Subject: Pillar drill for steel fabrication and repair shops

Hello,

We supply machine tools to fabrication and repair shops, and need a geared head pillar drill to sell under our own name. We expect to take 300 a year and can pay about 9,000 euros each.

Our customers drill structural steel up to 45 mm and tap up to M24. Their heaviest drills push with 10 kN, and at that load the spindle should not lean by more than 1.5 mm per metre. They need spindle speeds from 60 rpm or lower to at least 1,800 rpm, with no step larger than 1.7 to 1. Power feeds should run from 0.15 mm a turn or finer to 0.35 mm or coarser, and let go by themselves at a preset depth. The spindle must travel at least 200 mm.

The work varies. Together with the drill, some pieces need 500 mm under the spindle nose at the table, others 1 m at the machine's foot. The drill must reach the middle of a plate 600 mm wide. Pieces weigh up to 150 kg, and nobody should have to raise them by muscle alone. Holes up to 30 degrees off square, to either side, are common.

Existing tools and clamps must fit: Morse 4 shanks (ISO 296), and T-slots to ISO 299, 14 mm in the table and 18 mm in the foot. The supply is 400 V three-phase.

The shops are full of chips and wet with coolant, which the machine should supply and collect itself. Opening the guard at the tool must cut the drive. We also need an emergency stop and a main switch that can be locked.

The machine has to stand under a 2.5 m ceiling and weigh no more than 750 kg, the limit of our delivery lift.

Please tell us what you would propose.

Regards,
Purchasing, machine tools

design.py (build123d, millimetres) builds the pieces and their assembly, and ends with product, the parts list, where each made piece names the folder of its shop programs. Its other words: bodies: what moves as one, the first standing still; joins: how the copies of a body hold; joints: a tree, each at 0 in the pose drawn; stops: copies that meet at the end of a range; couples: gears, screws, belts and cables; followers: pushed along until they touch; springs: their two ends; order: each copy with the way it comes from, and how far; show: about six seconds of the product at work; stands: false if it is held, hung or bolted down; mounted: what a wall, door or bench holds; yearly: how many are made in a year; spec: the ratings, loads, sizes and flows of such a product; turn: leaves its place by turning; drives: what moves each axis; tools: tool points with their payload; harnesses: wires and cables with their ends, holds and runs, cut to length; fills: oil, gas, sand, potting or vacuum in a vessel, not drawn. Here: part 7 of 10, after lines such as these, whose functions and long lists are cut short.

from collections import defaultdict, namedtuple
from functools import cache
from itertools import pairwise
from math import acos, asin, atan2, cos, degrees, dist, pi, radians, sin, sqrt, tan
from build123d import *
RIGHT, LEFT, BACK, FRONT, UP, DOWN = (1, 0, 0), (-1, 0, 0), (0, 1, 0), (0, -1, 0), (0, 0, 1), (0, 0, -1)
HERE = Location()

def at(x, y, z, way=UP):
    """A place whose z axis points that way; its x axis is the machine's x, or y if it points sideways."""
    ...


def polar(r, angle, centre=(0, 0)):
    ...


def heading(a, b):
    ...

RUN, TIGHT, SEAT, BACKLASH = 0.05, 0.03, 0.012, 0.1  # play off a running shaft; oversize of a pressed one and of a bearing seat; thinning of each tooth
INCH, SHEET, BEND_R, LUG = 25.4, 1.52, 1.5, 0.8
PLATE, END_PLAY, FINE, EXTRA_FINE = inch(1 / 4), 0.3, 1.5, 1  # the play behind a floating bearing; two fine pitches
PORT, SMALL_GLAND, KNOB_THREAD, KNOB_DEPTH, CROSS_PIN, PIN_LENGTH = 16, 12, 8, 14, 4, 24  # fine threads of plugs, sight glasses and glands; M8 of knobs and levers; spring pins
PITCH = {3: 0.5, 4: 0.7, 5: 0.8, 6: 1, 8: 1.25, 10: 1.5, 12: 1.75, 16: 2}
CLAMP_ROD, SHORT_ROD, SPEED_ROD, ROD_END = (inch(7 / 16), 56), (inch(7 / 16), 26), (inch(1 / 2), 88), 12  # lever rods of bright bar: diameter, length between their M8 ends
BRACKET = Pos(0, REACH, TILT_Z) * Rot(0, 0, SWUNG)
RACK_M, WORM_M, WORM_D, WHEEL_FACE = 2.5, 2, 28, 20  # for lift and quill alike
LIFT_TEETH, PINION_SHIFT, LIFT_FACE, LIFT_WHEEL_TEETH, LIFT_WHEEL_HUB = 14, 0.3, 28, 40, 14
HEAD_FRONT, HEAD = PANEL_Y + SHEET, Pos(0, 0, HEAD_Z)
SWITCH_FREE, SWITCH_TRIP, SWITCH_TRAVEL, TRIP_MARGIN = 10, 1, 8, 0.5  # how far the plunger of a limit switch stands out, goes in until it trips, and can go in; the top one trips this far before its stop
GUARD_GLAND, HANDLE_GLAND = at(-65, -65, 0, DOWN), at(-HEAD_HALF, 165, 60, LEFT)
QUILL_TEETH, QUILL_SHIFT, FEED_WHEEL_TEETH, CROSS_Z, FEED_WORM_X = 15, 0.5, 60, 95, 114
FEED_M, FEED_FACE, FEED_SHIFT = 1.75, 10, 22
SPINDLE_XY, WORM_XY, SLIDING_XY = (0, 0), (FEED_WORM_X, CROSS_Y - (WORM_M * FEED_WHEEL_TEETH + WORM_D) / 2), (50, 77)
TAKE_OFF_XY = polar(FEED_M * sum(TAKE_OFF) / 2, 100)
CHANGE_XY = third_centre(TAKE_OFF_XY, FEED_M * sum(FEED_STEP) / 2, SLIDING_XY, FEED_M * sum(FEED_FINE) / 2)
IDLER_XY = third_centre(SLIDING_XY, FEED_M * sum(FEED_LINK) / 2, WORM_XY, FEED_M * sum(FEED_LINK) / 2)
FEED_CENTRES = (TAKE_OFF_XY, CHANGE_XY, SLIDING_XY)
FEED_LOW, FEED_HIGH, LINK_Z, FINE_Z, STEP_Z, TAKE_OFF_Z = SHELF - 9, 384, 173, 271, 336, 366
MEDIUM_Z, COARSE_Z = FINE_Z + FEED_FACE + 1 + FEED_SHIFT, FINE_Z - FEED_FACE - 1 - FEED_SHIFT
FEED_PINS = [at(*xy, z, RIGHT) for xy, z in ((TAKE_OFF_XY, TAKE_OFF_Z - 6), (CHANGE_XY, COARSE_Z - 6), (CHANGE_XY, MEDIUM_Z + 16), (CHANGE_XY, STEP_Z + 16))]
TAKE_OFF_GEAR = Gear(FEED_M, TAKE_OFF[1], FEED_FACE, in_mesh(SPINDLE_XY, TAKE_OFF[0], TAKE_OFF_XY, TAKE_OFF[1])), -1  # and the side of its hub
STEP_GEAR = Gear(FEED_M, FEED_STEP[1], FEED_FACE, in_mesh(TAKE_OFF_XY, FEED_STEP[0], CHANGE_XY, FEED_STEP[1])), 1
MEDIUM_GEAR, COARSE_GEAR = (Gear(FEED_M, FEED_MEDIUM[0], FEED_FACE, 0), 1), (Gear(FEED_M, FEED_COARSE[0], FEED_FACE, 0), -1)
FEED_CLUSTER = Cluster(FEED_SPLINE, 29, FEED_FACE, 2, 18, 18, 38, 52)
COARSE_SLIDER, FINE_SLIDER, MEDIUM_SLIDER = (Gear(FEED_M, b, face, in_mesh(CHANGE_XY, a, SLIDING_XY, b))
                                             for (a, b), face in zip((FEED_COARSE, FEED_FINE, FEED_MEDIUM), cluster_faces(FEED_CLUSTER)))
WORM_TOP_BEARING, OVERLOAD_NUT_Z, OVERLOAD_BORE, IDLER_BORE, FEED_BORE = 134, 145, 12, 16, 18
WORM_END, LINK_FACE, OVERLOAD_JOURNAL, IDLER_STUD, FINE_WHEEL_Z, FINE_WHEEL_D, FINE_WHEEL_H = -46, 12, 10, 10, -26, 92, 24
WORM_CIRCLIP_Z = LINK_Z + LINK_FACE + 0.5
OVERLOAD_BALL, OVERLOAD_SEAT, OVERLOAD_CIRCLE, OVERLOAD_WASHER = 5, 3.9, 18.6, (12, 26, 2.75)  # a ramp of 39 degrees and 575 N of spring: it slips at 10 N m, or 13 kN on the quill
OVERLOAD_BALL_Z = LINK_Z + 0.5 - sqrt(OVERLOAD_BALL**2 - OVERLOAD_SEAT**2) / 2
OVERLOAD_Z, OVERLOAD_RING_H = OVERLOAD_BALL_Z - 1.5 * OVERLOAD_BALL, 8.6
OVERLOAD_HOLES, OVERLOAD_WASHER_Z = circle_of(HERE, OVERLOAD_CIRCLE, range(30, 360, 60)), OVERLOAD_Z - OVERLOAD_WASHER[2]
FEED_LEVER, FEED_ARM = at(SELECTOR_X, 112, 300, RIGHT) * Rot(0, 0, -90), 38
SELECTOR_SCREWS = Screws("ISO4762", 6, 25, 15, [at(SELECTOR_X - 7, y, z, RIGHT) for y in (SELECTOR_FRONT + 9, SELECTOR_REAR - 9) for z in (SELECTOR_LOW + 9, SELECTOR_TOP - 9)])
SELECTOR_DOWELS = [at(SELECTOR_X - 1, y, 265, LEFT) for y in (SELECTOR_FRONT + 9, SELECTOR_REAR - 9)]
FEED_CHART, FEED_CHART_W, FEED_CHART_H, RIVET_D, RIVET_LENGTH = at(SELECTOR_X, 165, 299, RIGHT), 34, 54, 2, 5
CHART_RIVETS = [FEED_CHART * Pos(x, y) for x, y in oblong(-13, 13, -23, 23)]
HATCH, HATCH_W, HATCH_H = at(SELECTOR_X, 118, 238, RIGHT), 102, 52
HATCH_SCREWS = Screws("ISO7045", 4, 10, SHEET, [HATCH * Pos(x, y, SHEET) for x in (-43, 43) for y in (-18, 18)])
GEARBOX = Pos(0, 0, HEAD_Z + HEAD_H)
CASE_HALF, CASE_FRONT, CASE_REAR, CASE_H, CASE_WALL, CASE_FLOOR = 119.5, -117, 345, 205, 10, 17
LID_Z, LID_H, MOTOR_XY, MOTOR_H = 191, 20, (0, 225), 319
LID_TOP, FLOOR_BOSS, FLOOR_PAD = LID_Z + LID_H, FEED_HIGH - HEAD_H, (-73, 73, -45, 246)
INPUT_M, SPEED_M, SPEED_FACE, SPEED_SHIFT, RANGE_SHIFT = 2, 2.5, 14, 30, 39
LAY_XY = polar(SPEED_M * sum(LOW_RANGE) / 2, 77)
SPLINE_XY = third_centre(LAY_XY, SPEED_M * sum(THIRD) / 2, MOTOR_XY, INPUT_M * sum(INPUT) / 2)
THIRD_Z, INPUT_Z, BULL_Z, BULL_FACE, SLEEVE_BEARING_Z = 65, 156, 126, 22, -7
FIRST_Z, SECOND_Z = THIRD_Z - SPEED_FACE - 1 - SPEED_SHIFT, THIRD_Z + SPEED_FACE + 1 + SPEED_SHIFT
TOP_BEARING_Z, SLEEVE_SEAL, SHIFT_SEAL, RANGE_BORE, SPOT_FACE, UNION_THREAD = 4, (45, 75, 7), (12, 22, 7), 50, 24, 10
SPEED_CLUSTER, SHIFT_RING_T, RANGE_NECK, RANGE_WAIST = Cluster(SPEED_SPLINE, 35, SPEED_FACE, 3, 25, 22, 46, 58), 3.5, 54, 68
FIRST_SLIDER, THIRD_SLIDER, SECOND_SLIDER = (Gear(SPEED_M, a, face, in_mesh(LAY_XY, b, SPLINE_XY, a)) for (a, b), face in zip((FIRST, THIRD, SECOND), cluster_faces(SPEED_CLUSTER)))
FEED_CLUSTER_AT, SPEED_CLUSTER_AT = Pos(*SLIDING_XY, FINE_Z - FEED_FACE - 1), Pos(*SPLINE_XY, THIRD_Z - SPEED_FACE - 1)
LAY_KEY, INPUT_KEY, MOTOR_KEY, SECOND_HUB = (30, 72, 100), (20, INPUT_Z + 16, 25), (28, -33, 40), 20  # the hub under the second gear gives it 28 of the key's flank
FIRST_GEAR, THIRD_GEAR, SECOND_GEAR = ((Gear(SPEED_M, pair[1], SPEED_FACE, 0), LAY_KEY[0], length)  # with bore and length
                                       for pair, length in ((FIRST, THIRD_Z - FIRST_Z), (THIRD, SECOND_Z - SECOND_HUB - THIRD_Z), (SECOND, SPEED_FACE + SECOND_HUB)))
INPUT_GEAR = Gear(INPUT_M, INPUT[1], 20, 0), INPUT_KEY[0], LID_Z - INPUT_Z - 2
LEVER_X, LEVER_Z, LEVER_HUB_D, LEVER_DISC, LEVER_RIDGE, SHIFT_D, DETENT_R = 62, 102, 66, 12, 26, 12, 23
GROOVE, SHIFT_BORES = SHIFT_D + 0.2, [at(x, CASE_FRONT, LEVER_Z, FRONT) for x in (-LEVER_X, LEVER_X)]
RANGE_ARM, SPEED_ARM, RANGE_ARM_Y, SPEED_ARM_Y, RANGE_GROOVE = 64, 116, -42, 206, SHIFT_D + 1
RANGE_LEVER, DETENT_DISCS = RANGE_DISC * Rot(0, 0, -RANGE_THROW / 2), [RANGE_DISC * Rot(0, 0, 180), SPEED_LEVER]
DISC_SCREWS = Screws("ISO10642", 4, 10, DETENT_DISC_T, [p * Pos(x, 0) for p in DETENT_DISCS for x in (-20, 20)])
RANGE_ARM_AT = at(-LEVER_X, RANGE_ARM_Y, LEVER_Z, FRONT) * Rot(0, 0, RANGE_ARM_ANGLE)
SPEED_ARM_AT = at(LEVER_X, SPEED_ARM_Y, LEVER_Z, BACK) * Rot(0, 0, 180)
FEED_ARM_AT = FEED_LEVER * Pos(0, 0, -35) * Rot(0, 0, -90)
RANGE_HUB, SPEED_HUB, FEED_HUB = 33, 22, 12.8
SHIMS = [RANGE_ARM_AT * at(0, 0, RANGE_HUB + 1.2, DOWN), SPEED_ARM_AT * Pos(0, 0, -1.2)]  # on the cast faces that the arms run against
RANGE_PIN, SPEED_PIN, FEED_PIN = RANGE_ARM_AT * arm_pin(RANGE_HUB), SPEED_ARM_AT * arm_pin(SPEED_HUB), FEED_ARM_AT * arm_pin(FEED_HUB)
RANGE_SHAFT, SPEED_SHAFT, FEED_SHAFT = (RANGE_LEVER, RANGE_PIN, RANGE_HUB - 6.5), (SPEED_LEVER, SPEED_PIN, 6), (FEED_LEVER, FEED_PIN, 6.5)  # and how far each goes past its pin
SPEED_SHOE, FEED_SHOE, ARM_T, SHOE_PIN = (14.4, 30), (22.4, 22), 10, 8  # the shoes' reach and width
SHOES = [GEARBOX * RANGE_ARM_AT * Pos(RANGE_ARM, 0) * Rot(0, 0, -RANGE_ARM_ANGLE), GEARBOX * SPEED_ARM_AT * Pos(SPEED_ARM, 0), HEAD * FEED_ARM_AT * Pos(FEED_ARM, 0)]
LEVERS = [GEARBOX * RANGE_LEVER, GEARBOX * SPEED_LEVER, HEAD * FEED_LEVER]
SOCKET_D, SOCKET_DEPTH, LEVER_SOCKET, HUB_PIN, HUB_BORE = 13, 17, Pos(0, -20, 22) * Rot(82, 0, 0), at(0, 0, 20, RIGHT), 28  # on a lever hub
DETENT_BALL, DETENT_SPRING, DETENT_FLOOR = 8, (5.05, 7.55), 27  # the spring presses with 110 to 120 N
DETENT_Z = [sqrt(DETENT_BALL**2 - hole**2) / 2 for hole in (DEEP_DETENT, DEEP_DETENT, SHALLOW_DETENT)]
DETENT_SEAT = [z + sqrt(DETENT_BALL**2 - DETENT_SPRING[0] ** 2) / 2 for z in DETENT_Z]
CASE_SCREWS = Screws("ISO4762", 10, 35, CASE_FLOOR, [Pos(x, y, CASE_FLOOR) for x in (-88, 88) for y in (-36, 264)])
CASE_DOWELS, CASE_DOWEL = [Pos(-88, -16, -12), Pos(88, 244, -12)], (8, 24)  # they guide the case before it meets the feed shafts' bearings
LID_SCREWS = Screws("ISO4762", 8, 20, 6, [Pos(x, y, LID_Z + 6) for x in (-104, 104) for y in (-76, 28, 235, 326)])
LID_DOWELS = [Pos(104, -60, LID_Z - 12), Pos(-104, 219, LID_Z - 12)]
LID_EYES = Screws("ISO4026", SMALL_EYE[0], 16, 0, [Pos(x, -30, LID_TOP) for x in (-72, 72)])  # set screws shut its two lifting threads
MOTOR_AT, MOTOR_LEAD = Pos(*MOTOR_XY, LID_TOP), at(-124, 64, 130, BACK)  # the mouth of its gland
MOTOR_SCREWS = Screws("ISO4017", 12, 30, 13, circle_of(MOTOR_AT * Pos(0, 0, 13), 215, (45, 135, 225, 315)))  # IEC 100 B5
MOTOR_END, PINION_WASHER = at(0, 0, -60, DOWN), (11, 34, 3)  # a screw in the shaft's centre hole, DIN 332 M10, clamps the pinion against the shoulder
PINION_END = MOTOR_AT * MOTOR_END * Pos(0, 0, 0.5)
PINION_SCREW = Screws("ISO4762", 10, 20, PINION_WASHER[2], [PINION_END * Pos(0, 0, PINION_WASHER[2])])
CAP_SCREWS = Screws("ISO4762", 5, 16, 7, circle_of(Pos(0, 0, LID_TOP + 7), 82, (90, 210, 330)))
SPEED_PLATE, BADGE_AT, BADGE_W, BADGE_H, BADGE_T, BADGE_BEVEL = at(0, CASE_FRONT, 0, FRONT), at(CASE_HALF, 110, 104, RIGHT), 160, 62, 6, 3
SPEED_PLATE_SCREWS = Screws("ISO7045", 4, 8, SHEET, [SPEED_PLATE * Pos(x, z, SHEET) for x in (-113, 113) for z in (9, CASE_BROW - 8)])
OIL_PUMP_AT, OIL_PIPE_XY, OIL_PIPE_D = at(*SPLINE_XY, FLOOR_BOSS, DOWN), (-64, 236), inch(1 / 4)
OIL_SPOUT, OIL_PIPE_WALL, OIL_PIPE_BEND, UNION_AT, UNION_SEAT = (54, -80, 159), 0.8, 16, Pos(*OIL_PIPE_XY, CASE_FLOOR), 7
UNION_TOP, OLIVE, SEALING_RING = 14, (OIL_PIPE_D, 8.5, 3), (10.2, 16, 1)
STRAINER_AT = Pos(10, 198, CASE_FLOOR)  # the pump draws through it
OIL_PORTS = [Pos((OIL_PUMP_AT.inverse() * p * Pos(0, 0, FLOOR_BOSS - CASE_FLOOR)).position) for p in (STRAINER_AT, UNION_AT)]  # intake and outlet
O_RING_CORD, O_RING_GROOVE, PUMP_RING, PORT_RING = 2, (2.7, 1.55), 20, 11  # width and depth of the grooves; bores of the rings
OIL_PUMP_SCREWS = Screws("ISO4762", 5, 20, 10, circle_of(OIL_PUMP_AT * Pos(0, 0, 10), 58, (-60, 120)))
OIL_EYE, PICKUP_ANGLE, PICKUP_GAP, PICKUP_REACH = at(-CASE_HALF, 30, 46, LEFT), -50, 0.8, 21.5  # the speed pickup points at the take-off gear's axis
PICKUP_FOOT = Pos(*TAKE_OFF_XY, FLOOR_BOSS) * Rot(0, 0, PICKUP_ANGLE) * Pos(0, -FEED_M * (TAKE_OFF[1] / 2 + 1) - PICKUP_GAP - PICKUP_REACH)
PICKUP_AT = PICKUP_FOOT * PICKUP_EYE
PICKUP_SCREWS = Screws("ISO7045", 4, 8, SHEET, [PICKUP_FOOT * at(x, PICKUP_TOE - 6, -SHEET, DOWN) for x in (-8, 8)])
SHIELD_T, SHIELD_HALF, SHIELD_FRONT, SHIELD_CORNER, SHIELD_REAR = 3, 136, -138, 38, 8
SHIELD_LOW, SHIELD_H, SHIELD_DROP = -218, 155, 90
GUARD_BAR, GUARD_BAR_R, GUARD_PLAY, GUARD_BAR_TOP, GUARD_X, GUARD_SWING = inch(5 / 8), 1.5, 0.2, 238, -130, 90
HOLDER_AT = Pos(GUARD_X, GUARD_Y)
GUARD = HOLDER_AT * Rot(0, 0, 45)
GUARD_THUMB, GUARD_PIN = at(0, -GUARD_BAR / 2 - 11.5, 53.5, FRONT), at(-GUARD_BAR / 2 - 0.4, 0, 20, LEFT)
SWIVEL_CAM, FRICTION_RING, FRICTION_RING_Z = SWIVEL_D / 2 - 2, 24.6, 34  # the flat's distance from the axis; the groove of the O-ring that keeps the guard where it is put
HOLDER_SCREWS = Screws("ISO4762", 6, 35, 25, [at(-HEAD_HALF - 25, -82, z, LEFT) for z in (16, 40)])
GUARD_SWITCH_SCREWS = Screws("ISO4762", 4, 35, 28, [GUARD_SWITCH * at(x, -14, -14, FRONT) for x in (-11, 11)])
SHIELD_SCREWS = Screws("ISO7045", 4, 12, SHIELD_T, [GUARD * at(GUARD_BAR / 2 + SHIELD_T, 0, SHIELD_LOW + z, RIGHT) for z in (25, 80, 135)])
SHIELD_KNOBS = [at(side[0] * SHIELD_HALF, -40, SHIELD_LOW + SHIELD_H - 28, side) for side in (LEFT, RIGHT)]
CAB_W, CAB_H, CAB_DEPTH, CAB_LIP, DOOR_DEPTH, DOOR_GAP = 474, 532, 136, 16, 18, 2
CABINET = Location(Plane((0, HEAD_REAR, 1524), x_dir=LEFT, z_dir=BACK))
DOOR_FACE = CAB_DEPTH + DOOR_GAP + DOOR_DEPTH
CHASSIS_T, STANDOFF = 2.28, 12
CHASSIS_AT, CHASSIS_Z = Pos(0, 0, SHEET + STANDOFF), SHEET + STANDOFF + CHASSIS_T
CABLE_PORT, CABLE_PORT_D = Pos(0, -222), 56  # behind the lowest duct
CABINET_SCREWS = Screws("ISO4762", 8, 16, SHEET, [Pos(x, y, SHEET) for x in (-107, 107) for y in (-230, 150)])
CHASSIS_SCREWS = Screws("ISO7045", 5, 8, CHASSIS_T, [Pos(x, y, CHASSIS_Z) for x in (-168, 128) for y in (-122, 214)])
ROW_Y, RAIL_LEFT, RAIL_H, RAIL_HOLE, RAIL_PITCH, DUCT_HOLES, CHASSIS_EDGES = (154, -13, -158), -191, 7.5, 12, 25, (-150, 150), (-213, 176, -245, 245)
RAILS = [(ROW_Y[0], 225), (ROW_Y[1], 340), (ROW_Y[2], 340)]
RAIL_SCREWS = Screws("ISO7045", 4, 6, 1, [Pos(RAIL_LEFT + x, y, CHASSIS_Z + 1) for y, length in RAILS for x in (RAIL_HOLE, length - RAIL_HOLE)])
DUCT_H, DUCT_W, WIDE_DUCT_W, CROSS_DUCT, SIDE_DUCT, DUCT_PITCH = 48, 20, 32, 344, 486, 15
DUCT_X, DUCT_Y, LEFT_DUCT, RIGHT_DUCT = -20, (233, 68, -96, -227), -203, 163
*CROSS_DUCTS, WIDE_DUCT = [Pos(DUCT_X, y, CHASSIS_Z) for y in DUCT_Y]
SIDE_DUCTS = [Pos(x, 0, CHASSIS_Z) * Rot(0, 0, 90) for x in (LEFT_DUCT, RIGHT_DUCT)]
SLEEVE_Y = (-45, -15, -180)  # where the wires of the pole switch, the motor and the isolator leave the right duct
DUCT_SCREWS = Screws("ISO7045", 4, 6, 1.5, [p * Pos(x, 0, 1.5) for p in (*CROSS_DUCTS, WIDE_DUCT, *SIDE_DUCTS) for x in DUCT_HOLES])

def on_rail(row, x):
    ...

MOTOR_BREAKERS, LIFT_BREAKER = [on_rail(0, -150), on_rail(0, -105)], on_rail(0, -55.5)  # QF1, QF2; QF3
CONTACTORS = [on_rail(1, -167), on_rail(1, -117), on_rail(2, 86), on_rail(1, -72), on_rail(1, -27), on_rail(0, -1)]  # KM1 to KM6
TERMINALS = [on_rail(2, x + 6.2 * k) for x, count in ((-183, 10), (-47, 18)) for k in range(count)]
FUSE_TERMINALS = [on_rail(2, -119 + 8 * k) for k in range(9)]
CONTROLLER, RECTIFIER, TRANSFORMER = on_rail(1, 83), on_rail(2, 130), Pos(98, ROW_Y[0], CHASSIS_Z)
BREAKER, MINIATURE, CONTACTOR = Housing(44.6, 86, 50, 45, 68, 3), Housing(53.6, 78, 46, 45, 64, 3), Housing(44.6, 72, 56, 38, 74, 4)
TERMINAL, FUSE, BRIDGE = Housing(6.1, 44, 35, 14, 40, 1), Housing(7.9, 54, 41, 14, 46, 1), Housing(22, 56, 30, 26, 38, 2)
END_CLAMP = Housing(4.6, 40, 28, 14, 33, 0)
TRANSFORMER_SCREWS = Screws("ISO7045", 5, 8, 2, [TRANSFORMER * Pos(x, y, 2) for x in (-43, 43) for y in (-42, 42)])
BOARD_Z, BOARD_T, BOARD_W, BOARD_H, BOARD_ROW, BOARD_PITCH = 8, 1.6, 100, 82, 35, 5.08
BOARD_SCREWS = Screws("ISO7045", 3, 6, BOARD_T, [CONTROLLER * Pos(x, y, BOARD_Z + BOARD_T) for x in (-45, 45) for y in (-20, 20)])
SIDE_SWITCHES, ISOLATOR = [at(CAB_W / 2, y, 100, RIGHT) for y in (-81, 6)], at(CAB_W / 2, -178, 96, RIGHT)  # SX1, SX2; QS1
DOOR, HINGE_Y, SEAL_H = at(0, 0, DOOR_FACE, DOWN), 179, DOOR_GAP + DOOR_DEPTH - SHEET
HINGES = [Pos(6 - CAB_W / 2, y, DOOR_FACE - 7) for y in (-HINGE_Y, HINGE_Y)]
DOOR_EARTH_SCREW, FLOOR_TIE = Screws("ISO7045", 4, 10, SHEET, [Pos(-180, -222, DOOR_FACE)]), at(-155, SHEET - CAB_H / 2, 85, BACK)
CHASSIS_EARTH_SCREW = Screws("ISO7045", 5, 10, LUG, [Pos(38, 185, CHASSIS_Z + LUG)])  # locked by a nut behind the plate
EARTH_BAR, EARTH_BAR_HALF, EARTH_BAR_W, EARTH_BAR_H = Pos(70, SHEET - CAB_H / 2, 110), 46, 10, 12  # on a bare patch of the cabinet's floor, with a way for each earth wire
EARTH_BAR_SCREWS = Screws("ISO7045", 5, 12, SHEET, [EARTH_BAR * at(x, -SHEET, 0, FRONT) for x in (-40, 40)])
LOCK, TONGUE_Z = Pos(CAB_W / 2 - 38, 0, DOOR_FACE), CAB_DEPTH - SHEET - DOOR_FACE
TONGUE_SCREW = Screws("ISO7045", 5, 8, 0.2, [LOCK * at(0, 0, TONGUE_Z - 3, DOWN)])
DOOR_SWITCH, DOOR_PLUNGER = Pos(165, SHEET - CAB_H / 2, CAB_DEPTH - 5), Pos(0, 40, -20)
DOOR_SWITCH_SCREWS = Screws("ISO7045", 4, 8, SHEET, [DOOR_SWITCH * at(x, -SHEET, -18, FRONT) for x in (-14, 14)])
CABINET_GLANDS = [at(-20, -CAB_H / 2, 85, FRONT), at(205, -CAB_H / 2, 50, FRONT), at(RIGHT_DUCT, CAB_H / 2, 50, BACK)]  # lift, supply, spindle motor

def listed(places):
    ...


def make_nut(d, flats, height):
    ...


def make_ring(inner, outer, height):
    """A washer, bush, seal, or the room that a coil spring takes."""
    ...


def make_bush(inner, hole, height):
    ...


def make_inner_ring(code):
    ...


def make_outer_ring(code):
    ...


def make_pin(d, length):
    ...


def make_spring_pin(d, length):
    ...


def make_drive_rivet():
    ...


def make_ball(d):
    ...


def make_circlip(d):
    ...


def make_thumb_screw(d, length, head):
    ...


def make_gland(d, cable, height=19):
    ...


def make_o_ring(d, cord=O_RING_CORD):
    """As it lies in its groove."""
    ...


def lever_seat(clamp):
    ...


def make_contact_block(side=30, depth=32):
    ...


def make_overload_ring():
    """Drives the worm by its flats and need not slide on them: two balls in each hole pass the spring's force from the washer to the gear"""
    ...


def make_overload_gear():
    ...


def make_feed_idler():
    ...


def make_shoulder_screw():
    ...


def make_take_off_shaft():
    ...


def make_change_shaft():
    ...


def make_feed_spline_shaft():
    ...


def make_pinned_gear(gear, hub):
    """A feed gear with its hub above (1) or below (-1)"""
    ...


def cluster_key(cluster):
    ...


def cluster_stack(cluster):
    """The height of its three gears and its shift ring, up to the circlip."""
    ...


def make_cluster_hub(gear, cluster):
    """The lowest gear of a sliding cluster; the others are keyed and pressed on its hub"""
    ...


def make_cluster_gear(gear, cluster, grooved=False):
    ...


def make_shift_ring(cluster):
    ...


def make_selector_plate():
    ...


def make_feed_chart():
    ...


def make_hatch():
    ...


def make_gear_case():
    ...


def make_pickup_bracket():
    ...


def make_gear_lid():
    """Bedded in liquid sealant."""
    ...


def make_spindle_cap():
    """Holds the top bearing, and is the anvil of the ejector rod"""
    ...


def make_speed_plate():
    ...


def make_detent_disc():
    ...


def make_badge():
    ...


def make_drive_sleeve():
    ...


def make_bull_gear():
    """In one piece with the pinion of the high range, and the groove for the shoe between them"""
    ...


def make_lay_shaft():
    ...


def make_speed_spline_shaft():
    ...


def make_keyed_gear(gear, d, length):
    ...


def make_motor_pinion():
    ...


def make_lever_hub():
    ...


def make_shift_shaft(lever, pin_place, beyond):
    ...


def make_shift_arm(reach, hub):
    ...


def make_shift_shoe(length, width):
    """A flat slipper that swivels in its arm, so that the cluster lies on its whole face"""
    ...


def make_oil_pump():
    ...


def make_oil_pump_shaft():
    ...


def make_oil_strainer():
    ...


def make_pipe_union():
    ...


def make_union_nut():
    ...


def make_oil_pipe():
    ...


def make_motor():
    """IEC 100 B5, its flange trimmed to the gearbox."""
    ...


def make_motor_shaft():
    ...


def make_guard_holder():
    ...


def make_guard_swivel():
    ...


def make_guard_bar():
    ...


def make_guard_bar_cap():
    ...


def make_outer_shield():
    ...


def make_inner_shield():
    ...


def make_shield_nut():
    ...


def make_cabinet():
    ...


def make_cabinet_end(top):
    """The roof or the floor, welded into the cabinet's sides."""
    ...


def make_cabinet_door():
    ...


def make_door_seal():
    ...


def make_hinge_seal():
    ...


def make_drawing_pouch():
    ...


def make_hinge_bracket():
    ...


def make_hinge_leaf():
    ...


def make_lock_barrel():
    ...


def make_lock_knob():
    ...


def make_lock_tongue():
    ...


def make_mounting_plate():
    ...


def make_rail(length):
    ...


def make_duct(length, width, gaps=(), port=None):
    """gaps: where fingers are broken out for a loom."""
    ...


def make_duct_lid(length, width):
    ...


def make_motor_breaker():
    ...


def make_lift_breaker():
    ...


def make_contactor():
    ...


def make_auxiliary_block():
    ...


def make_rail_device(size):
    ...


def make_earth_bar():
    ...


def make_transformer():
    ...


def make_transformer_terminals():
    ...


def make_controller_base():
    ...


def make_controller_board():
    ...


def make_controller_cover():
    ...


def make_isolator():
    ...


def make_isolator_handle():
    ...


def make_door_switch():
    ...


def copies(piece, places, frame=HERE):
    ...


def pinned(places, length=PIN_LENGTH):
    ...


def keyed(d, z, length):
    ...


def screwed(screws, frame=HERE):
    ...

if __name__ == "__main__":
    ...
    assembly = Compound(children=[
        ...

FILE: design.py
        HEAD * Pos(*WORM_XY, OVERLOAD_Z) * make_overload_ring(),  # Overload ring-1
        *copies(make_ball(OVERLOAD_BALL), [HEAD * Pos(*WORM_XY, OVERLOAD_BALL_Z - drop) * p for drop in (0, OVERLOAD_BALL) for p in OVERLOAD_HOLES]),  # Overload ball
        HEAD * Pos(*WORM_XY, LINK_Z) * make_overload_gear(),  # Overload gear-1
        HEAD * Pos(*WORM_XY, LINK_Z + 0.5) * make_bush(OVERLOAD_JOURNAL, OVERLOAD_BORE, LINK_FACE - RUN),  # Overload bush-1
        HEAD * Pos(*WORM_XY, WORM_CIRCLIP_Z) * make_circlip(OVERLOAD_JOURNAL),  # Worm circlip-1
        HEAD * Pos(*IDLER_XY, LINK_Z) * make_feed_idler(),  # Feed idler-1
        HEAD * Pos(*IDLER_XY, LINK_Z - 0.95) * make_bush(12, IDLER_BORE, LINK_FACE),  # Idler bush-1
        HEAD * Pos(*IDLER_XY, LINK_Z - 1) * make_shoulder_screw(),  # Idler stud-1
        HEAD * Pos(*TAKE_OFF_XY) * make_take_off_shaft(),  # Take off shaft-1
        HEAD * Pos(*TAKE_OFF_XY, TAKE_OFF_Z) * make_pinned_gear(*TAKE_OFF_GEAR),  # Take off gear-1
        HEAD * Pos(*CHANGE_XY) * make_change_shaft(),  # Change shaft-1
        HEAD * Pos(*CHANGE_XY, STEP_Z) * make_pinned_gear(*STEP_GEAR),  # Step gear-1
        HEAD * Pos(*CHANGE_XY, MEDIUM_Z) * make_pinned_gear(*MEDIUM_GEAR),  # Medium feed gear-1
        HEAD * Pos(*CHANGE_XY, COARSE_Z) * make_pinned_gear(*COARSE_GEAR),  # Coarse feed gear-1
        *pinned([HEAD * p for p in FEED_PINS], 28),  # Feed gear pin
        HEAD * Pos(*SLIDING_XY) * make_feed_spline_shaft(),  # Feed spline shaft-1
        HEAD * FEED_CLUSTER_AT * make_cluster_hub(COARSE_SLIDER, FEED_CLUSTER),  # Coarse sliding gear-1
        HEAD * FEED_CLUSTER_AT * Pos(0, 0, COARSE_SLIDER.face) * make_cluster_gear(FINE_SLIDER, FEED_CLUSTER),  # Fine sliding gear-1
        HEAD * Pos(*SLIDING_XY, FINE_Z + FEED_FACE + 1) * make_cluster_gear(MEDIUM_SLIDER, FEED_CLUSTER, grooved=True),  # Medium sliding gear-1
        HEAD * Pos(*SLIDING_XY, FEED_LEVER.position.Z + GROOVE / 2) * make_shift_ring(FEED_CLUSTER),  # Feed shift ring-1
        HEAD * FEED_CLUSTER_AT * keyed(*cluster_key(FEED_CLUSTER)),  # Feed cluster key-1
        HEAD * FEED_CLUSTER_AT * Pos(0, 0, cluster_stack(FEED_CLUSTER)) * make_circlip(FEED_CLUSTER.seat),  # Feed cluster circlip-1
        *copies(make_inner_ring("6002"), [HEAD * Pos(*xy, z) for z in (FEED_LOW, FEED_HIGH) for xy in FEED_CENTRES]),  # Feed bearing inner
        *copies(make_outer_ring("6002"), [HEAD * Pos(*xy, z) for z in (FEED_LOW, FEED_HIGH) for xy in FEED_CENTRES]),  # Feed bearing outer
        HEAD * make_selector_plate(),  # Selector plate-1
        *screwed(SELECTOR_SCREWS, HEAD),  # Selector plate screw
        *copies(make_pin(6, 30), SELECTOR_DOWELS, HEAD),  # Selector plate dowel
        HEAD * FEED_CHART * make_feed_chart(),  # Feed chart-1
        *copies(make_drive_rivet(), [p * Pos(0, 0, SHEET / 2) for p in CHART_RIVETS], HEAD),  # Chart rivet
        HEAD * HATCH * make_hatch(),  # Hatch-1
        *screwed(HATCH_SCREWS, HEAD),  # Hatch screw
        LEVERS[2] * make_shift_shaft(*FEED_SHAFT),  # Feed shift shaft-1
        HEAD * FEED_ARM_AT * make_shift_arm(FEED_ARM, FEED_HUB),  # Feed shift arm-1
        SHOES[2] * make_shift_shoe(*FEED_SHOE),  # Feed shoe-1
        # gearbox
        GEARBOX * make_gear_case(),  # Gear case-1
        *copies(make_ring(*SEALING_RING), CASE_SCREWS.places, GEARBOX),  # Sealing ring
        *screwed(CASE_SCREWS, GEARBOX * Pos(0, 0, SEALING_RING[2])),  # Gear case screw
        *copies(make_pin(*CASE_DOWEL), [GEARBOX * p for p in CASE_DOWELS]),  # Gear case dowel
        GEARBOX * Pos(0, 0, LID_Z) * make_gear_lid(),  # Gear lid-1
        *screwed(LID_SCREWS, GEARBOX),  # Lid screw
        *copies(make_pin(6, 24), [GEARBOX * p for p in LID_DOWELS]),  # Lid dowel
        *screwed(LID_EYES, GEARBOX),  # Lid plug
        GEARBOX * Pos(0, 0, LID_TOP) * make_spindle_cap(),  # Spindle cap-1
        *screwed(CAP_SCREWS, GEARBOX),  # Spindle cap screw
        GEARBOX * SPEED_PLATE * make_speed_plate(),  # Speed plate-1
        *screwed(SPEED_PLATE_SCREWS, GEARBOX),  # Speed plate screw
        GEARBOX * BADGE_AT * make_badge(),  # Badge-1
        GEARBOX * make_drive_sleeve(),  # Drive sleeve-1
        GEARBOX * Pos(0, 0, SLEEVE_BEARING_Z) * make_inner_ring("6009"),  # Sleeve bearing inner-1
        GEARBOX * Pos(0, 0, SLEEVE_BEARING_Z) * make_outer_ring("6009"),  # Sleeve bearing outer-1
        GEARBOX * Pos(0, 0, CASE_FLOOR - SLEEVE_SEAL[2]) * make_ring(*SLEEVE_SEAL),  # Sleeve seal-1
        GEARBOX * Pos(0, 0, LID_Z + TOP_BEARING_Z) * make_inner_ring("6008"),  # Top bearing inner-1
        GEARBOX * Pos(0, 0, LID_Z + TOP_BEARING_Z) * make_outer_ring("6008"),  # Top bearing outer-1
        GEARBOX * Pos(0, 0, LID_TOP - 1) * make_circlip(40),  # Sleeve circlip-1
        GEARBOX * Pos(0, 0, BULL_Z) * make_bull_gear(),  # Bull gear-1
        GEARBOX * Pos(*LAY_XY) * make_lay_shaft(),  # Lay shaft-1
        GEARBOX * Pos(*LAY_XY) * keyed(*LAY_KEY),  # Lay key-1
        GEARBOX * Pos(*LAY_XY, FIRST_Z) * make_keyed_gear(*FIRST_GEAR),  # First gear-1
        GEARBOX * Pos(*LAY_XY, THIRD_Z) * make_keyed_gear(*THIRD_GEAR),  # Third gear-1
        GEARBOX * at(*LAY_XY, SECOND_Z + SPEED_FACE, DOWN) * make_keyed_gear(*SECOND_GEAR),  # Second gear-1
        *copies(make_inner_ring("6205"), [GEARBOX * Pos(*LAY_XY, z) for z in (CASE_FLOOR - 15, LID_Z)]),  # Lay bearing inner
        *copies(make_outer_ring("6205"), [GEARBOX * Pos(*LAY_XY, z) for z in (CASE_FLOOR - 15, LID_Z)]),  # Lay bearing outer
        GEARBOX * Pos(*SPLINE_XY) * make_speed_spline_shaft(),  # Speed spline shaft-1
        GEARBOX * Pos(*SPLINE_XY) * keyed(*INPUT_KEY),  # Input key-1
        GEARBOX * Pos(*SPLINE_XY, INPUT_Z) * make_keyed_gear(*INPUT_GEAR),  # Input gear-1
        GEARBOX * Pos(*SPLINE_XY, LID_Z - 2) * make_ring(20.05, 26, 2),  # Input washer-1
        *copies(make_inner_ring("6004"), [GEARBOX * Pos(*SPLINE_XY, z) for z in (CASE_FLOOR - 12, LID_Z)]),  # Spline bearing inner
        *copies(make_outer_ring("6004"), [GEARBOX * Pos(*SPLINE_XY, z) for z in (CASE_FLOOR - 12, LID_Z)]),  # Spline bearing outer
        GEARBOX * SPEED_CLUSTER_AT * make_cluster_hub(FIRST_SLIDER, SPEED_CLUSTER),  # First sliding gear-1
        GEARBOX * SPEED_CLUSTER_AT * Pos(0, 0, FIRST_SLIDER.face) * make_cluster_gear(THIRD_SLIDER, SPEED_CLUSTER),  # Third sliding gear-1
        GEARBOX * Pos(*SPLINE_XY, THIRD_Z + SPEED_FACE + 1) * make_cluster_gear(SECOND_SLIDER, SPEED_CLUSTER, grooved=True),  # Second sliding gear-1
        GEARBOX * Pos(*SPLINE_XY, LEVER_Z + GROOVE / 2) * make_shift_ring(SPEED_CLUSTER),  # Speed shift ring-1
        GEARBOX * SPEED_CLUSTER_AT * keyed(*cluster_key(SPEED_CLUSTER)),  # Speed cluster key-1
        GEARBOX * SPEED_CLUSTER_AT * Pos(0, 0, cluster_stack(SPEED_CLUSTER)) * make_circlip(SPEED_CLUSTER.seat),  # Speed cluster circlip-1
        GEARBOX * MOTOR_AT * make_motor(),  # Motor-1
        GEARBOX * MOTOR_AT * make_motor_shaft(),  # Motor shaft-1
        GEARBOX * MOTOR_AT * keyed(*MOTOR_KEY),  # Motor key-1
        GEARBOX * Pos(*MOTOR_XY, INPUT_Z) * make_motor_pinion(),  # Motor pinion-1
        GEARBOX * PINION_END * make_ring(*PINION_WASHER),  # Pinion washer-1
        *screwed(PINION_SCREW, GEARBOX),  # Pinion screw
        *screwed(MOTOR_SCREWS, GEARBOX),  # Motor screw
        *copies(make_lever_hub(), LEVERS),  # Lever hub
        *copies(make_ball(DETENT_BALL), [p * Pos(0, DETENT_R, z) for p, z in zip(LEVERS, DETENT_Z)]),  # Detent ball
        *copies(make_ring(*DETENT_SPRING, DETENT_FLOOR - DETENT_SEAT[0]), [p * Pos(0, DETENT_R, DETENT_SEAT[0]) for p in LEVERS[:2]]),  # Detent spring
        LEVERS[2] * Pos(0, DETENT_R, DETENT_SEAT[2]) * make_ring(*DETENT_SPRING, DETENT_FLOOR - DETENT_SEAT[2]),  # Feed detent spring-1
        *copies(make_detent_disc(), [GEARBOX * p for p in DETENT_DISCS]),  # Detent disc
        *screwed(DISC_SCREWS, GEARBOX),  # Disc screw
        *pinned([p * HUB_PIN for p in LEVERS]),  # Hub pin
        *pinned([GEARBOX * RANGE_PIN, GEARBOX * SPEED_PIN, HEAD * FEED_PIN]),  # Arm pin
        LEVERS[0] * make_shift_shaft(*RANGE_SHAFT),  # Range shift shaft-1
        LEVERS[1] * make_shift_shaft(*SPEED_SHAFT),  # Speed shift shaft-1
        GEARBOX * RANGE_ARM_AT * make_shift_arm(RANGE_ARM, RANGE_HUB),  # Range shift arm-1
        GEARBOX * SPEED_ARM_AT * make_shift_arm(SPEED_ARM, SPEED_HUB),  # Speed shift arm-1
        *copies(make_shift_shoe(*SPEED_SHOE), SHOES[:2]),  # Shift shoe
        *copies(make_ring(*SHIFT_SEAL), [GEARBOX * at(x, CASE_FRONT, LEVER_Z, BACK) for x in (-LEVER_X, LEVER_X)]),  # Shift seal
        *copies(make_ring(SHIFT_D + 0.1, 18, 1), SHIMS, GEARBOX),  # Shift shim
        GEARBOX * OIL_PUMP_AT * make_oil_pump(),  # Oil pump-1
        GEARBOX * OIL_PUMP_AT * make_oil_pump_shaft(),  # Oil pump shaft-1
        GEARBOX * OIL_PUMP_AT * make_o_ring(PUMP_RING),  # Pump O-ring-1
        GEARBOX * OIL_PUMP_AT * OIL_PORTS[0] * make_o_ring(PORT_RING),  # Intake O-ring-1
        GEARBOX * OIL_PUMP_AT * OIL_PORTS[1] * make_o_ring(PORT_RING),  # Outlet O-ring-1
        *screwed(OIL_PUMP_SCREWS, GEARBOX),  # Oil pump screw
        GEARBOX * STRAINER_AT * make_oil_strainer(),  # Oil strainer-1
        GEARBOX * UNION_AT * make_pipe_union(),  # Pipe union-1
        GEARBOX * UNION_AT * Pos(0, 0, UNION_SEAT) * make_oil_pipe(),  # Oil pipe-1
        GEARBOX * UNION_AT * Pos(0, 0, UNION_TOP) * make_ring(*OLIVE),  # Pipe olive-1
        GEARBOX * UNION_AT * make_union_nut(),  # Union nut-1
        GEARBOX * PICKUP_AT * Pos(0, 0, -PICKUP_REACH) * make_pin(8, 26),  # Speed pickup-1
        *copies(make_nut(8, 13, 4), [GEARBOX * PICKUP_AT * Pos(0, 0, z) for z in (0, -SHEET - 4)]),  # Pickup nut
        GEARBOX * PICKUP_FOOT * make_pickup_bracket(),  # Pickup bracket-1
        *screwed(PICKUP_SCREWS, GEARBOX),  # Pickup screw
        # chuck guard
        HEAD * HOLDER_AT * make_guard_holder(),  # Guard holder-1
        *screwed(HOLDER_SCREWS, HEAD),  # Holder screw
        *screwed(GUARD_SWITCH_SCREWS, HEAD),  # Guard switch screw
        HEAD * GUARD_GLAND * make_gland(12, 8.5, 15),  # Guard gland-1
        HEAD * GUARD * make_guard_swivel(),  # Guard swivel-1
        HEAD * GUARD * GUARD_PIN * make_spring_pin(5, 12),  # Swivel pin-1
        HEAD * GUARD * Pos(0, 0, FRICTION_RING_Z - O_RING_GROOVE[1] / 2) * make_o_ring(FRICTION_RING),  # Friction ring-1
        HEAD * GUARD * make_guard_bar(),  # Guard bar-1
        HEAD * GUARD * Pos(0, 0, GUARD_BAR_TOP) * make_guard_bar_cap(),  # Guard bar cap-1
        HEAD * Pos(0, 0, SHIELD_LOW) * make_outer_shield(),  # Outer shield-1
        *screwed(SHIELD_SCREWS, HEAD),  # Shield screw
        HEAD * Pos(0, 0, SHIELD_LOW) * make_inner_shield(),  # Inner shield-1
        *copies(make_thumb_screw(5, 10, 20), [HEAD * p for p in SHIELD_KNOBS]),  # Shield knob
        *copies(make_shield_nut(), [HEAD * p * Pos(0, 0, -2 * SHIELD_T - RUN) for p in SHIELD_KNOBS]),  # Shield nut
        # cabinet
        CABINET * make_cabinet(),  # Cabinet-1
        CABINET * make_cabinet_end(True),  # Cabinet roof-1
        CABINET * make_cabinet_end(False),  # Cabinet floor-1
        *screwed(CABINET_SCREWS, CABINET),  # Cabinet screw
        CABINET * DOOR * make_cabinet_door(),  # Cabinet door-1
        CABINET * Pos(0, 0, CAB_DEPTH) * make_door_seal(),  # Door seal-1
        CABINET * Pos(7 - CAB_W / 2, 0, CAB_DEPTH) * make_hinge_seal(),  # Hinge seal-1
        *copies(make_hinge_bracket(), [CABINET * p for p in HINGES]),  # Hinge bracket
        *copies(make_hinge_leaf(), [CABINET * p for p in HINGES]),  # Hinge leaf
        CABINET * DOOR * Pos(0, 0, SHEET) * make_drawing_pouch(),  # Drawing pouch-1

        CABINET * LOCK * make_lock_barrel(),  # Lock barrel-1
        CABINET * LOCK * make_lock_knob(),  # Lock knob-1
        CABINET * LOCK * at(0, 0, -SHEET, DOWN) * make_nut(22, 27, 4),  # Lock nut-1
        CABINET * LOCK * make_lock_tongue(),  # Lock tongue-1
        *screwed(TONGUE_SCREW, CABINET),  # Tongue screw
        *screwed(DOOR_EARTH_SCREW, CABINET),  # Door earth screw
        CABINET * CHASSIS_AT * make_mounting_plate(),  # Mounting plate-1
        *copies(make_ring(5, 12, STANDOFF), [CABINET * p * Pos(0, 0, SHEET - CHASSIS_Z) for p in CHASSIS_SCREWS.places]),  # Standoff
        *screwed(CHASSIS_SCREWS, CABINET),  # Plate screw
        *screwed(CHASSIS_EARTH_SCREW, CABINET),  # Plate earth screw
        CABINET * CHASSIS_EARTH_SCREW.places[0] * at(0, 0, -LUG - CHASSIS_T, DOWN) * make_nut(5, 8, 4.7),  # Plate earth nut-1
        CABINET * Pos(RAIL_LEFT, ROW_Y[0], CHASSIS_Z) * make_rail(RAILS[0][1]),  # Short rail-1
        *copies(make_rail(RAILS[1][1]), [CABINET * Pos(RAIL_LEFT, y, CHASSIS_Z) for y in ROW_Y[1:]]),  # Long rail
        *screwed(RAIL_SCREWS, CABINET),  # Rail screw
        *copies(make_duct(CROSS_DUCT, DUCT_W), [CABINET * p for p in CROSS_DUCTS]),  # Cross duct
        CABINET * WIDE_DUCT * make_duct(CROSS_DUCT, WIDE_DUCT_W, port=CABLE_PORT.position.X - DUCT_X),  # Wide duct-1
        *copies(make_duct(SIDE_DUCT, DUCT_W, (*DUCT_Y, *SLEEVE_Y)), [CABINET * p for p in SIDE_DUCTS]),  # Side duct
        *copies(make_duct_lid(CROSS_DUCT, DUCT_W), [CABINET * p for p in CROSS_DUCTS]),  # Cross duct lid
        CABINET * WIDE_DUCT * make_duct_lid(CROSS_DUCT, WIDE_DUCT_W),  # Wide duct lid-1
        *copies(make_duct_lid(SIDE_DUCT / 2 - 1, DUCT_W), [CABINET * p * Pos(side * SIDE_DUCT / 4, 0) for p in SIDE_DUCTS for side in (-1, 1)]),  # Side duct lid
        *screwed(DUCT_SCREWS, CABINET),  # Duct screw
        CABINET * MOTOR_BREAKERS[0] * make_motor_breaker(),  # Motor breaker-1
        CABINET * MOTOR_BREAKERS[1] * make_motor_breaker(),  # Pump breaker-1
        CABINET * LIFT_BREAKER * make_lift_breaker(),  # Lift breaker-1
        *copies(make_contactor(), [CABINET * p for p in CONTACTORS]),  # Contactor
        *copies(make_auxiliary_block(), [CABINET * p * Pos(0, 0, CONTACTOR.depth) for p in CONTACTORS[:2]]),  # Auxiliary block
        *copies(make_rail_device(TERMINAL), [CABINET * p for p in TERMINALS]),  # Terminal
        *copies(make_rail_device(FUSE), FUSE_TERMINALS[:2], CABINET),  # Primary fuse terminal
        CABINET * FUSE_TERMINALS[2] * make_rail_device(FUSE),  # Coil fuse terminal-1
        *copies(make_rail_device(FUSE), FUSE_TERMINALS[3:6], CABINET),  # Fuse terminal
        *copies(make_rail_device(FUSE), FUSE_TERMINALS[6:8], CABINET),  # Controller fuse terminal
        CABINET * FUSE_TERMINALS[8] * make_rail_device(FUSE),  # Signal fuse terminal-1
        CABINET * on_rail(2, RAIL_LEFT + END_CLAMP.width / 2) * make_rail_device(END_CLAMP),  # End clamp-1
        CABINET * EARTH_BAR * make_earth_bar(),  # Earth bar-1
        *screwed(EARTH_BAR_SCREWS, CABINET),  # Earth bar screw
        CABINET * RECTIFIER * make_rail_device(BRIDGE),  # Rectifier-1
        CABINET * TRANSFORMER * make_transformer(),  # Transformer-1
        *copies(make_transformer_terminals(), [CABINET * TRANSFORMER * Rot(0, 0, a) for a in (0, 180)]),  # Transformer terminals
        *screwed(TRANSFORMER_SCREWS, CABINET),  # Transformer screw
        CABINET * CONTROLLER * make_controller_base(),  # Controller base-1
        CABINET * CONTROLLER * Pos(0, 0, BOARD_Z) * make_controller_board(),  # Controller board-1
        *screwed(BOARD_SCREWS, CABINET),  # Board screw
        CABINET * CONTROLLER * make_controller_cover(),  # Controller cover-1
        CABINET * ISOLATOR * make_isolator(),  # Isolator-1
        CABINET * ISOLATOR * make_isolator_handle(),  # Isolator handle-1
        CABINET * ISOLATOR * make_contact_block(40, 50),  # Isolator block-1
        CABINET * SIDE_SWITCHES[0] * make_contact_block(30, 48),  # Pole switch-1
        CABINET * DOOR_SWITCH * make_door_switch(),  # Door switch-1
        CABINET * DOOR_SWITCH * DOOR_PLUNGER * make_pin(9, DOOR_FACE - SHEET - (DOOR_SWITCH * DOOR_PLUNGER).position.Z),  # Door switch plunger-1
        *screwed(DOOR_SWITCH_SCREWS, CABINET),  # Door switch screw
        CABINET * CABINET_GLANDS[0] * make_gland(20, 13),  # Conduit gland-1
        *copies(make_gland(20, 12), CABINET_GLANDS[1:], CABINET),  # Cabinet gland
        *copies(make_nut(20, 26, 5), [CABINET * p * at(0, 0, -SHEET, DOWN) for p in CABINET_GLANDS]),  # Gland nut
    ])


# ================================================================ product
IRON, C45, ALLOY, FREE_CUTTING = "cast iron", "steel C45", "alloy steel 42CrMo4", "free-cutting steel 11SMnPb30"
ALUMINIUM, PANEL_SHEET, BRASS = "aluminium 6061-T6", "aluminium 5052-H32", "brass C360"
GREY, WHITE, BLACKENED = "#595b5d paint", "#e6e6e3 paint", "blackened steel"
BLACK, RED, YELLOW, IVORY, SWITCHGEAR, LCD = "black plastic", "#cc2434 plastic", "#f0b818 plastic", "#dcdcd6 plastic", "#3e444c plastic", "#8d9a92 plastic"
NBR, FELT, BRONZE, DUCT = ("black rubber", "rubber NBR"), ("dark grey felt", "felt"), ("bronze", "sintered bronze"), ("#6690cc plastic", "PVC")
MALE, FEMALE = True, False
MOTOR = "two-speed three-phase motor IEC 100L B5, 400 V, 2.2/2.8 kW, 940/1400 rpm"
LIFT_MOTOR = "worm gear motor 030 with slip clutch set to 8 N m, 5:1, 400 V 250 W, 280 rpm"
CLUTCH = "electromagnetic tooth clutch 250 N m, 24 V 30 W"
DAMPER = "one-way viscous rotary disc damper 57, 1 N m at 20 rpm"
OIL_PUMP = "reversible trochoid oil pump 1.5 ml a turn"
LIMIT_SWITCH, HANDLE_SWITCH, BUTTON = f"plunger limit switch 240 V 5 A, trips at {SWITCH_TRIP} mm of {SWITCH_TRAVEL}", "plunger switch M12 24 V 1 A", "push button head 22 mm"
SELECTOR, LIFT_SELECTOR = "selector switch head 22 mm, three latching positions", "selector switch head 22 mm, spring return to centre"
MUSHROOM, INTERLOCK = "latching emergency stop button 22 mm", "door interlock switch 240 V 5 A"
LIFT_LIMITS, VALVE, SWIVEL = "geared rotary limit switch 1:7.5, 2 cams, 240 V 3 A", "plug valve G3/8, male and female", "swivel hose fitting G3/8 with crimp ferrule"
READOUT, TACHOMETER, TRANSFORMER_NAME = "digital depth scale 300 with cell", "panel tachometer 48 x 24, 24 V 1 W", "control transformer 400 V to 24, 27 and 18 V, 160 VA"


def point(place, x=0, y=0, z=0):
    return [round(v, 4) for v in (place * Pos(x, y, z)).position]


def way(place, direction=UP):
    return [round(v, 6) for v in (place * Pos(*direction)).position - place.position]


def many(name, count, first=1):
    return [f"{name}-{k}" for k in range(first, first + count)]


def thread(male, d, z0, z1, places=HERE, pitch=None):
    return [{"male": male, "d": d, "pitch": pitch or PITCH[d], "from": point(p, z=z0), "to": point(p, z=z1)} for p in listed(places)]


def clamp_threads(clamp):
    return thread(MALE, clamp.d, -clamp.shank, -2 * PITCH[clamp.d]) + thread(FEMALE, 8, 0, 3 - clamp.hub, lever_seat(clamp))


def rod_threads(rod):
    return thread(MALE, 8, -ROD_END, 0) + thread(MALE, 8, rod[1] + ROD_END, rod[1])


def made(folder, material, finish, threads=None, **more):
    return {"folder": folder, "material": material, "finish": finish, **({"threads": threads} if threads else {}), **more}


def bought(name, finish="steel", material="steel", grams=None, threads=None, **more):
    return {"bought": name, "finish": finish, "material": material, **({"grams": grams} if grams else {}), **({"threads": threads} if threads else {}), **more}


def standard(screws):
    return {"bought": f"{screws.kind} M{screws.d}x{screws.length}", "finish": "zinc steel" if screws.kind == "ISO7045" else BLACKENED}


def sealed(code):
    """A bearing that no oil reaches."""
    return bought(f"deep groove ball bearing {code}-2RS, greased for life")


def spring_pin(size):
    return bought(f"slotted spring pin ISO 8752 {size}", BLACKENED, "spring steel")


def joint(name, kind, on, moves, place, span=None, **more):
    return {"name": name, "type": kind, "on": on, "moves": moves, "at": point(place), "axis": way(place), **({"range": span} if span else {}), **more}


def stop(name, value, *between):
    return {"joint": name, "at": value, "between": list(between)}


def couple(follows, drive, ratio, *between, **more):
    return {"follows": follows, "drive": drive, "ratio": ratio, "between": list(between), **more}


def put(names, direction, travel, **more):
    return {"put": [names] if isinstance(names, str) else names, "from": list(direction), "travel": travel, **more}


def steer(names, *moves):
    return {"put": [names] if isinstance(names, str) else names, "path": [[round(v * length, 3) for v in direction] for direction, length in moves]}


def toward(a, b):
    return (*polar(1, heading(a, b)), 0)


def group(name, first, *steps):
    return {"group": name, "steps": [{"put": [first] if isinstance(first, str) else first}, *steps]}


def cluster_steps(name, hub, *gears):
    stack = [*(f"{gear} sliding gear-1" for gear in gears), f"{name} shift ring-1", f"{name} cluster circlip-1"]
    return group(f"{name} cluster", f"{hub} sliding gear-1", put(f"{name} cluster key-1", RIGHT, 30), *[put(copy, UP, 60) for copy in stack])


def rings(name, *numbers):
    return [f"{name} {side}-{k}" for k in numbers for side in ("inner", "outer")]


def bearing_steps(name, lower, upper):
    """Both bearings of an upright shaft, pressed on by their inner rings."""
    return put(rings(name, lower), DOWN, 30), put(rings(name, upper), UP, 30)


def seated(name, shaft, *numbers):
    return [[f"{name} inner-{k}", shaft, "press"] for k in numbers]


def joined(names, other, how):
    return [[name, other, how] for name in names]


NECK, NECK_NUT = thread(MALE, 22, 0, -14, pitch=EXTRA_FINE), thread(FEMALE, 22, -SHEET, -16, pitch=EXTRA_FINE)
PLUG_NECK, GLAND_NECK = (thread(MALE, d, 0, -8, pitch=FINE) for d in (PORT, SMALL_GLAND))
QUILL_PER_DEGREE, LIFT_PER_DEGREE = pi * RACK_M * QUILL_TEETH / 360, pi * RACK_M * LIFT_TEETH / 360
SHIFTERS = (("range", "Bull gear-1", "Shift shoe-1", "Detent disc-1"), ("speed", "Speed shift ring-1", "Shift shoe-2", "Detent disc-2"),
            ("feed", "Feed shift ring-1", "Feed shoe-1", "Selector plate-1"))
DETENT_SPRINGS = ("Detent spring-1", "Detent spring-2", "Feed detent spring-1")
BUTTONS = {"jog button": "Black cap-1", "reverse button": "Green cap-1", "stop button": "Red cap-1", "forward button": "Green cap-2"}
SELECTOR_NAMES = ("pole selector", "mode selector")  # slow, off and fast; drilling dry, drilling with coolant, and tapping with coolant
FUSES = [*many("Primary fuse terminal", 2), "Coil fuse terminal-1", *many("Fuse terminal", 3), *many("Controller fuse terminal", 2), "Signal fuse terminal-1"]  # FU1 to FU9
BRACKET_FREE, TABLE_FREE = {"lower clamp": 60, "upper clamp": 60}, {"pivot clamp": 40}  # what is slackened before the bracket moves, or the table turns or tilts
TILT_FREE = {**{f"tilt nut {k}": 180 for k in range(1, 7)}, "index pin": 60}
TO_LEFT, TO_RIGHT, TO_FRONT, TO_BACK = (way(BRACKET, direction) for direction in (LEFT, RIGHT, FRONT, BACK))

QUILL_STEPS = [
    put(["Coolant valve-1", "Valve plug-1"], DOWN, 60), put(["Guard gland-1", "Head lug screw-2", "Quill wiper-1", "Grease nipple-2"], DOWN, 60), put(["Handle gland-1", "Oil nipple-4"], LEFT, 30),
    put(["Head lug screw-1", "Quill guide pin-1"], FRONT, 70), steer("Hose tail-3", (UP, 50), (FRONT, 74), (RIGHT, 220)), steer("Tie mount-4", (UP, 35), (RIGHT, 220)),
    group("quill", "Spindle-1",
          put("Nose cap-1", UP, 780), put("Nose seal-1", UP, 780), put(rings("Nose bearing", 1), UP, 780),
          group("sealed quill", "Quill-1", put("Quill seal-1", DOWN, 90), put("Stop pad-1", UP, 20)), put("@sealed quill", UP, 780),
          put(rings("Tail bearing", 1), UP, 400), put("Spindle nut-1", UP, 400), put("Oil nipple-2", BACK, 20),
          put("Quill collar-1", UP, 750), put("Quill buffer-1", UP, 750), put("Collar screw-1", RIGHT, 50),
          put("Depth screw-1", UP, 60), put("Depth knob-1", DOWN, 40), put("Depth knob pin-1", RIGHT, 40), put("Thumb screw-1", FRONT, 30)),
    put("@quill", DOWN, 860), put("Lock pad-1", LEFT, 110), put("Pad set screw-1", FRONT, 70), steer("Depth dog-1", (UP, 40), (FRONT, 70)),
    steer(many("Trip screw", 2), (UP, 15), (FRONT, 70)), steer(many("Trip nut", 2), (UP, 15), (FRONT, 70)),
    put(["Limit switch-1", "Switch plunger-1"], FRONT, 70), put(["Limit switch-2", "Switch plunger-2"], FRONT, 70), put([*many("Switch screw", 4), "Ejector plunger-1"], FRONT, 90),
    put("Plunger spring-1", FRONT, 50),
]
FEED_STEPS = [
    group("cross shaft", "Cross shaft-1", put(rings("Cross bearing", 1), RIGHT, 150), put("Cross circlip-1", RIGHT, 150), put("Clutch key-1", BACK, 30)),
    put("@cross shaft", RIGHT, 270), put(rings("Cross bearing", 2), LEFT, 110), put("Cross circlip-2", LEFT, 110),
    put(rings("Feed bearing", 3), UP, 260),  # the idler will overhang it; its shaft goes in chilled, without force
    group("feed worm", "Feed worm-1",
          put(rings("Floating bearing", 1), UP, 70), put("Overload nut-1", UP, 60), put("Overload spring-1", UP, 60), put("Overload washer-1", UP, 40),
          put("Overload ring-1", UP, 40), put(many("Overload ball", 6, 7), UP, 30), put(many("Overload ball", 6), UP, 30),
          group("overload gear", "Overload gear-1", put("Overload bush-1", UP, 20)), put("@overload gear", UP, 30),
          put("Worm circlip-1", UP, 20), put(rings("Thrust bearing", 1), DOWN, 80), put("Worm nut-1", DOWN, 60), put("Dog pin-2", RIGHT, 40)),
    group("feed wheel", "Feed wheel-1", put("Feed wheel bush-1", RIGHT, 40), put(["Clutch body-1", "Clutch armature-1"], LEFT, 20),
          put([*many("Clutch screw", 3), *many("Clutch dowel", 3)], RIGHT, 50)),
    group("feed box", "Feed box-1",
          put("@feed worm", DOWN, 210), steer("@feed wheel", (BACK, 6), (LEFT, 80)),
          group("idler", "Feed idler-1", put("Idler bush-1", DOWN, 20)), put("@idler", (-0.8, 0.6, 0), 90), put("Idler stud-1", UP, 60),
          put(["Filler plug-1", "Socket plug-1", "Sight glass-4", "Grease flap-1"], RIGHT, 50), put("Flap screw-1", RIGHT, 50), put("Socket plug-2", DOWN, 30)),
    put("@feed box", RIGHT, 150), put([*many("Feed box dowel", 2), *many("Feed box screw", 6)], RIGHT, 70),
    put(["Worm cap-1", "Clutch brush-1"], DOWN, 60), put(many("Worm cap screw", 3), DOWN, 60), put("Fine feed wheel-1", DOWN, 40),
    put("End washer-2", DOWN, 20), put("End screw-2", DOWN, 30),
    group("take off shaft", "Take off shaft-1", put("Take off gear-1", UP, 60), put("Feed gear pin-1", RIGHT, 80), *bearing_steps("Feed bearing", 1, 4)),
    group("feed spline shaft", "Feed spline shaft-1",
          cluster_steps("Feed", "Coarse", "Fine", "Medium"), put("@Feed cluster", UP, 150), put(rings("Feed bearing", 6), UP, 30)),
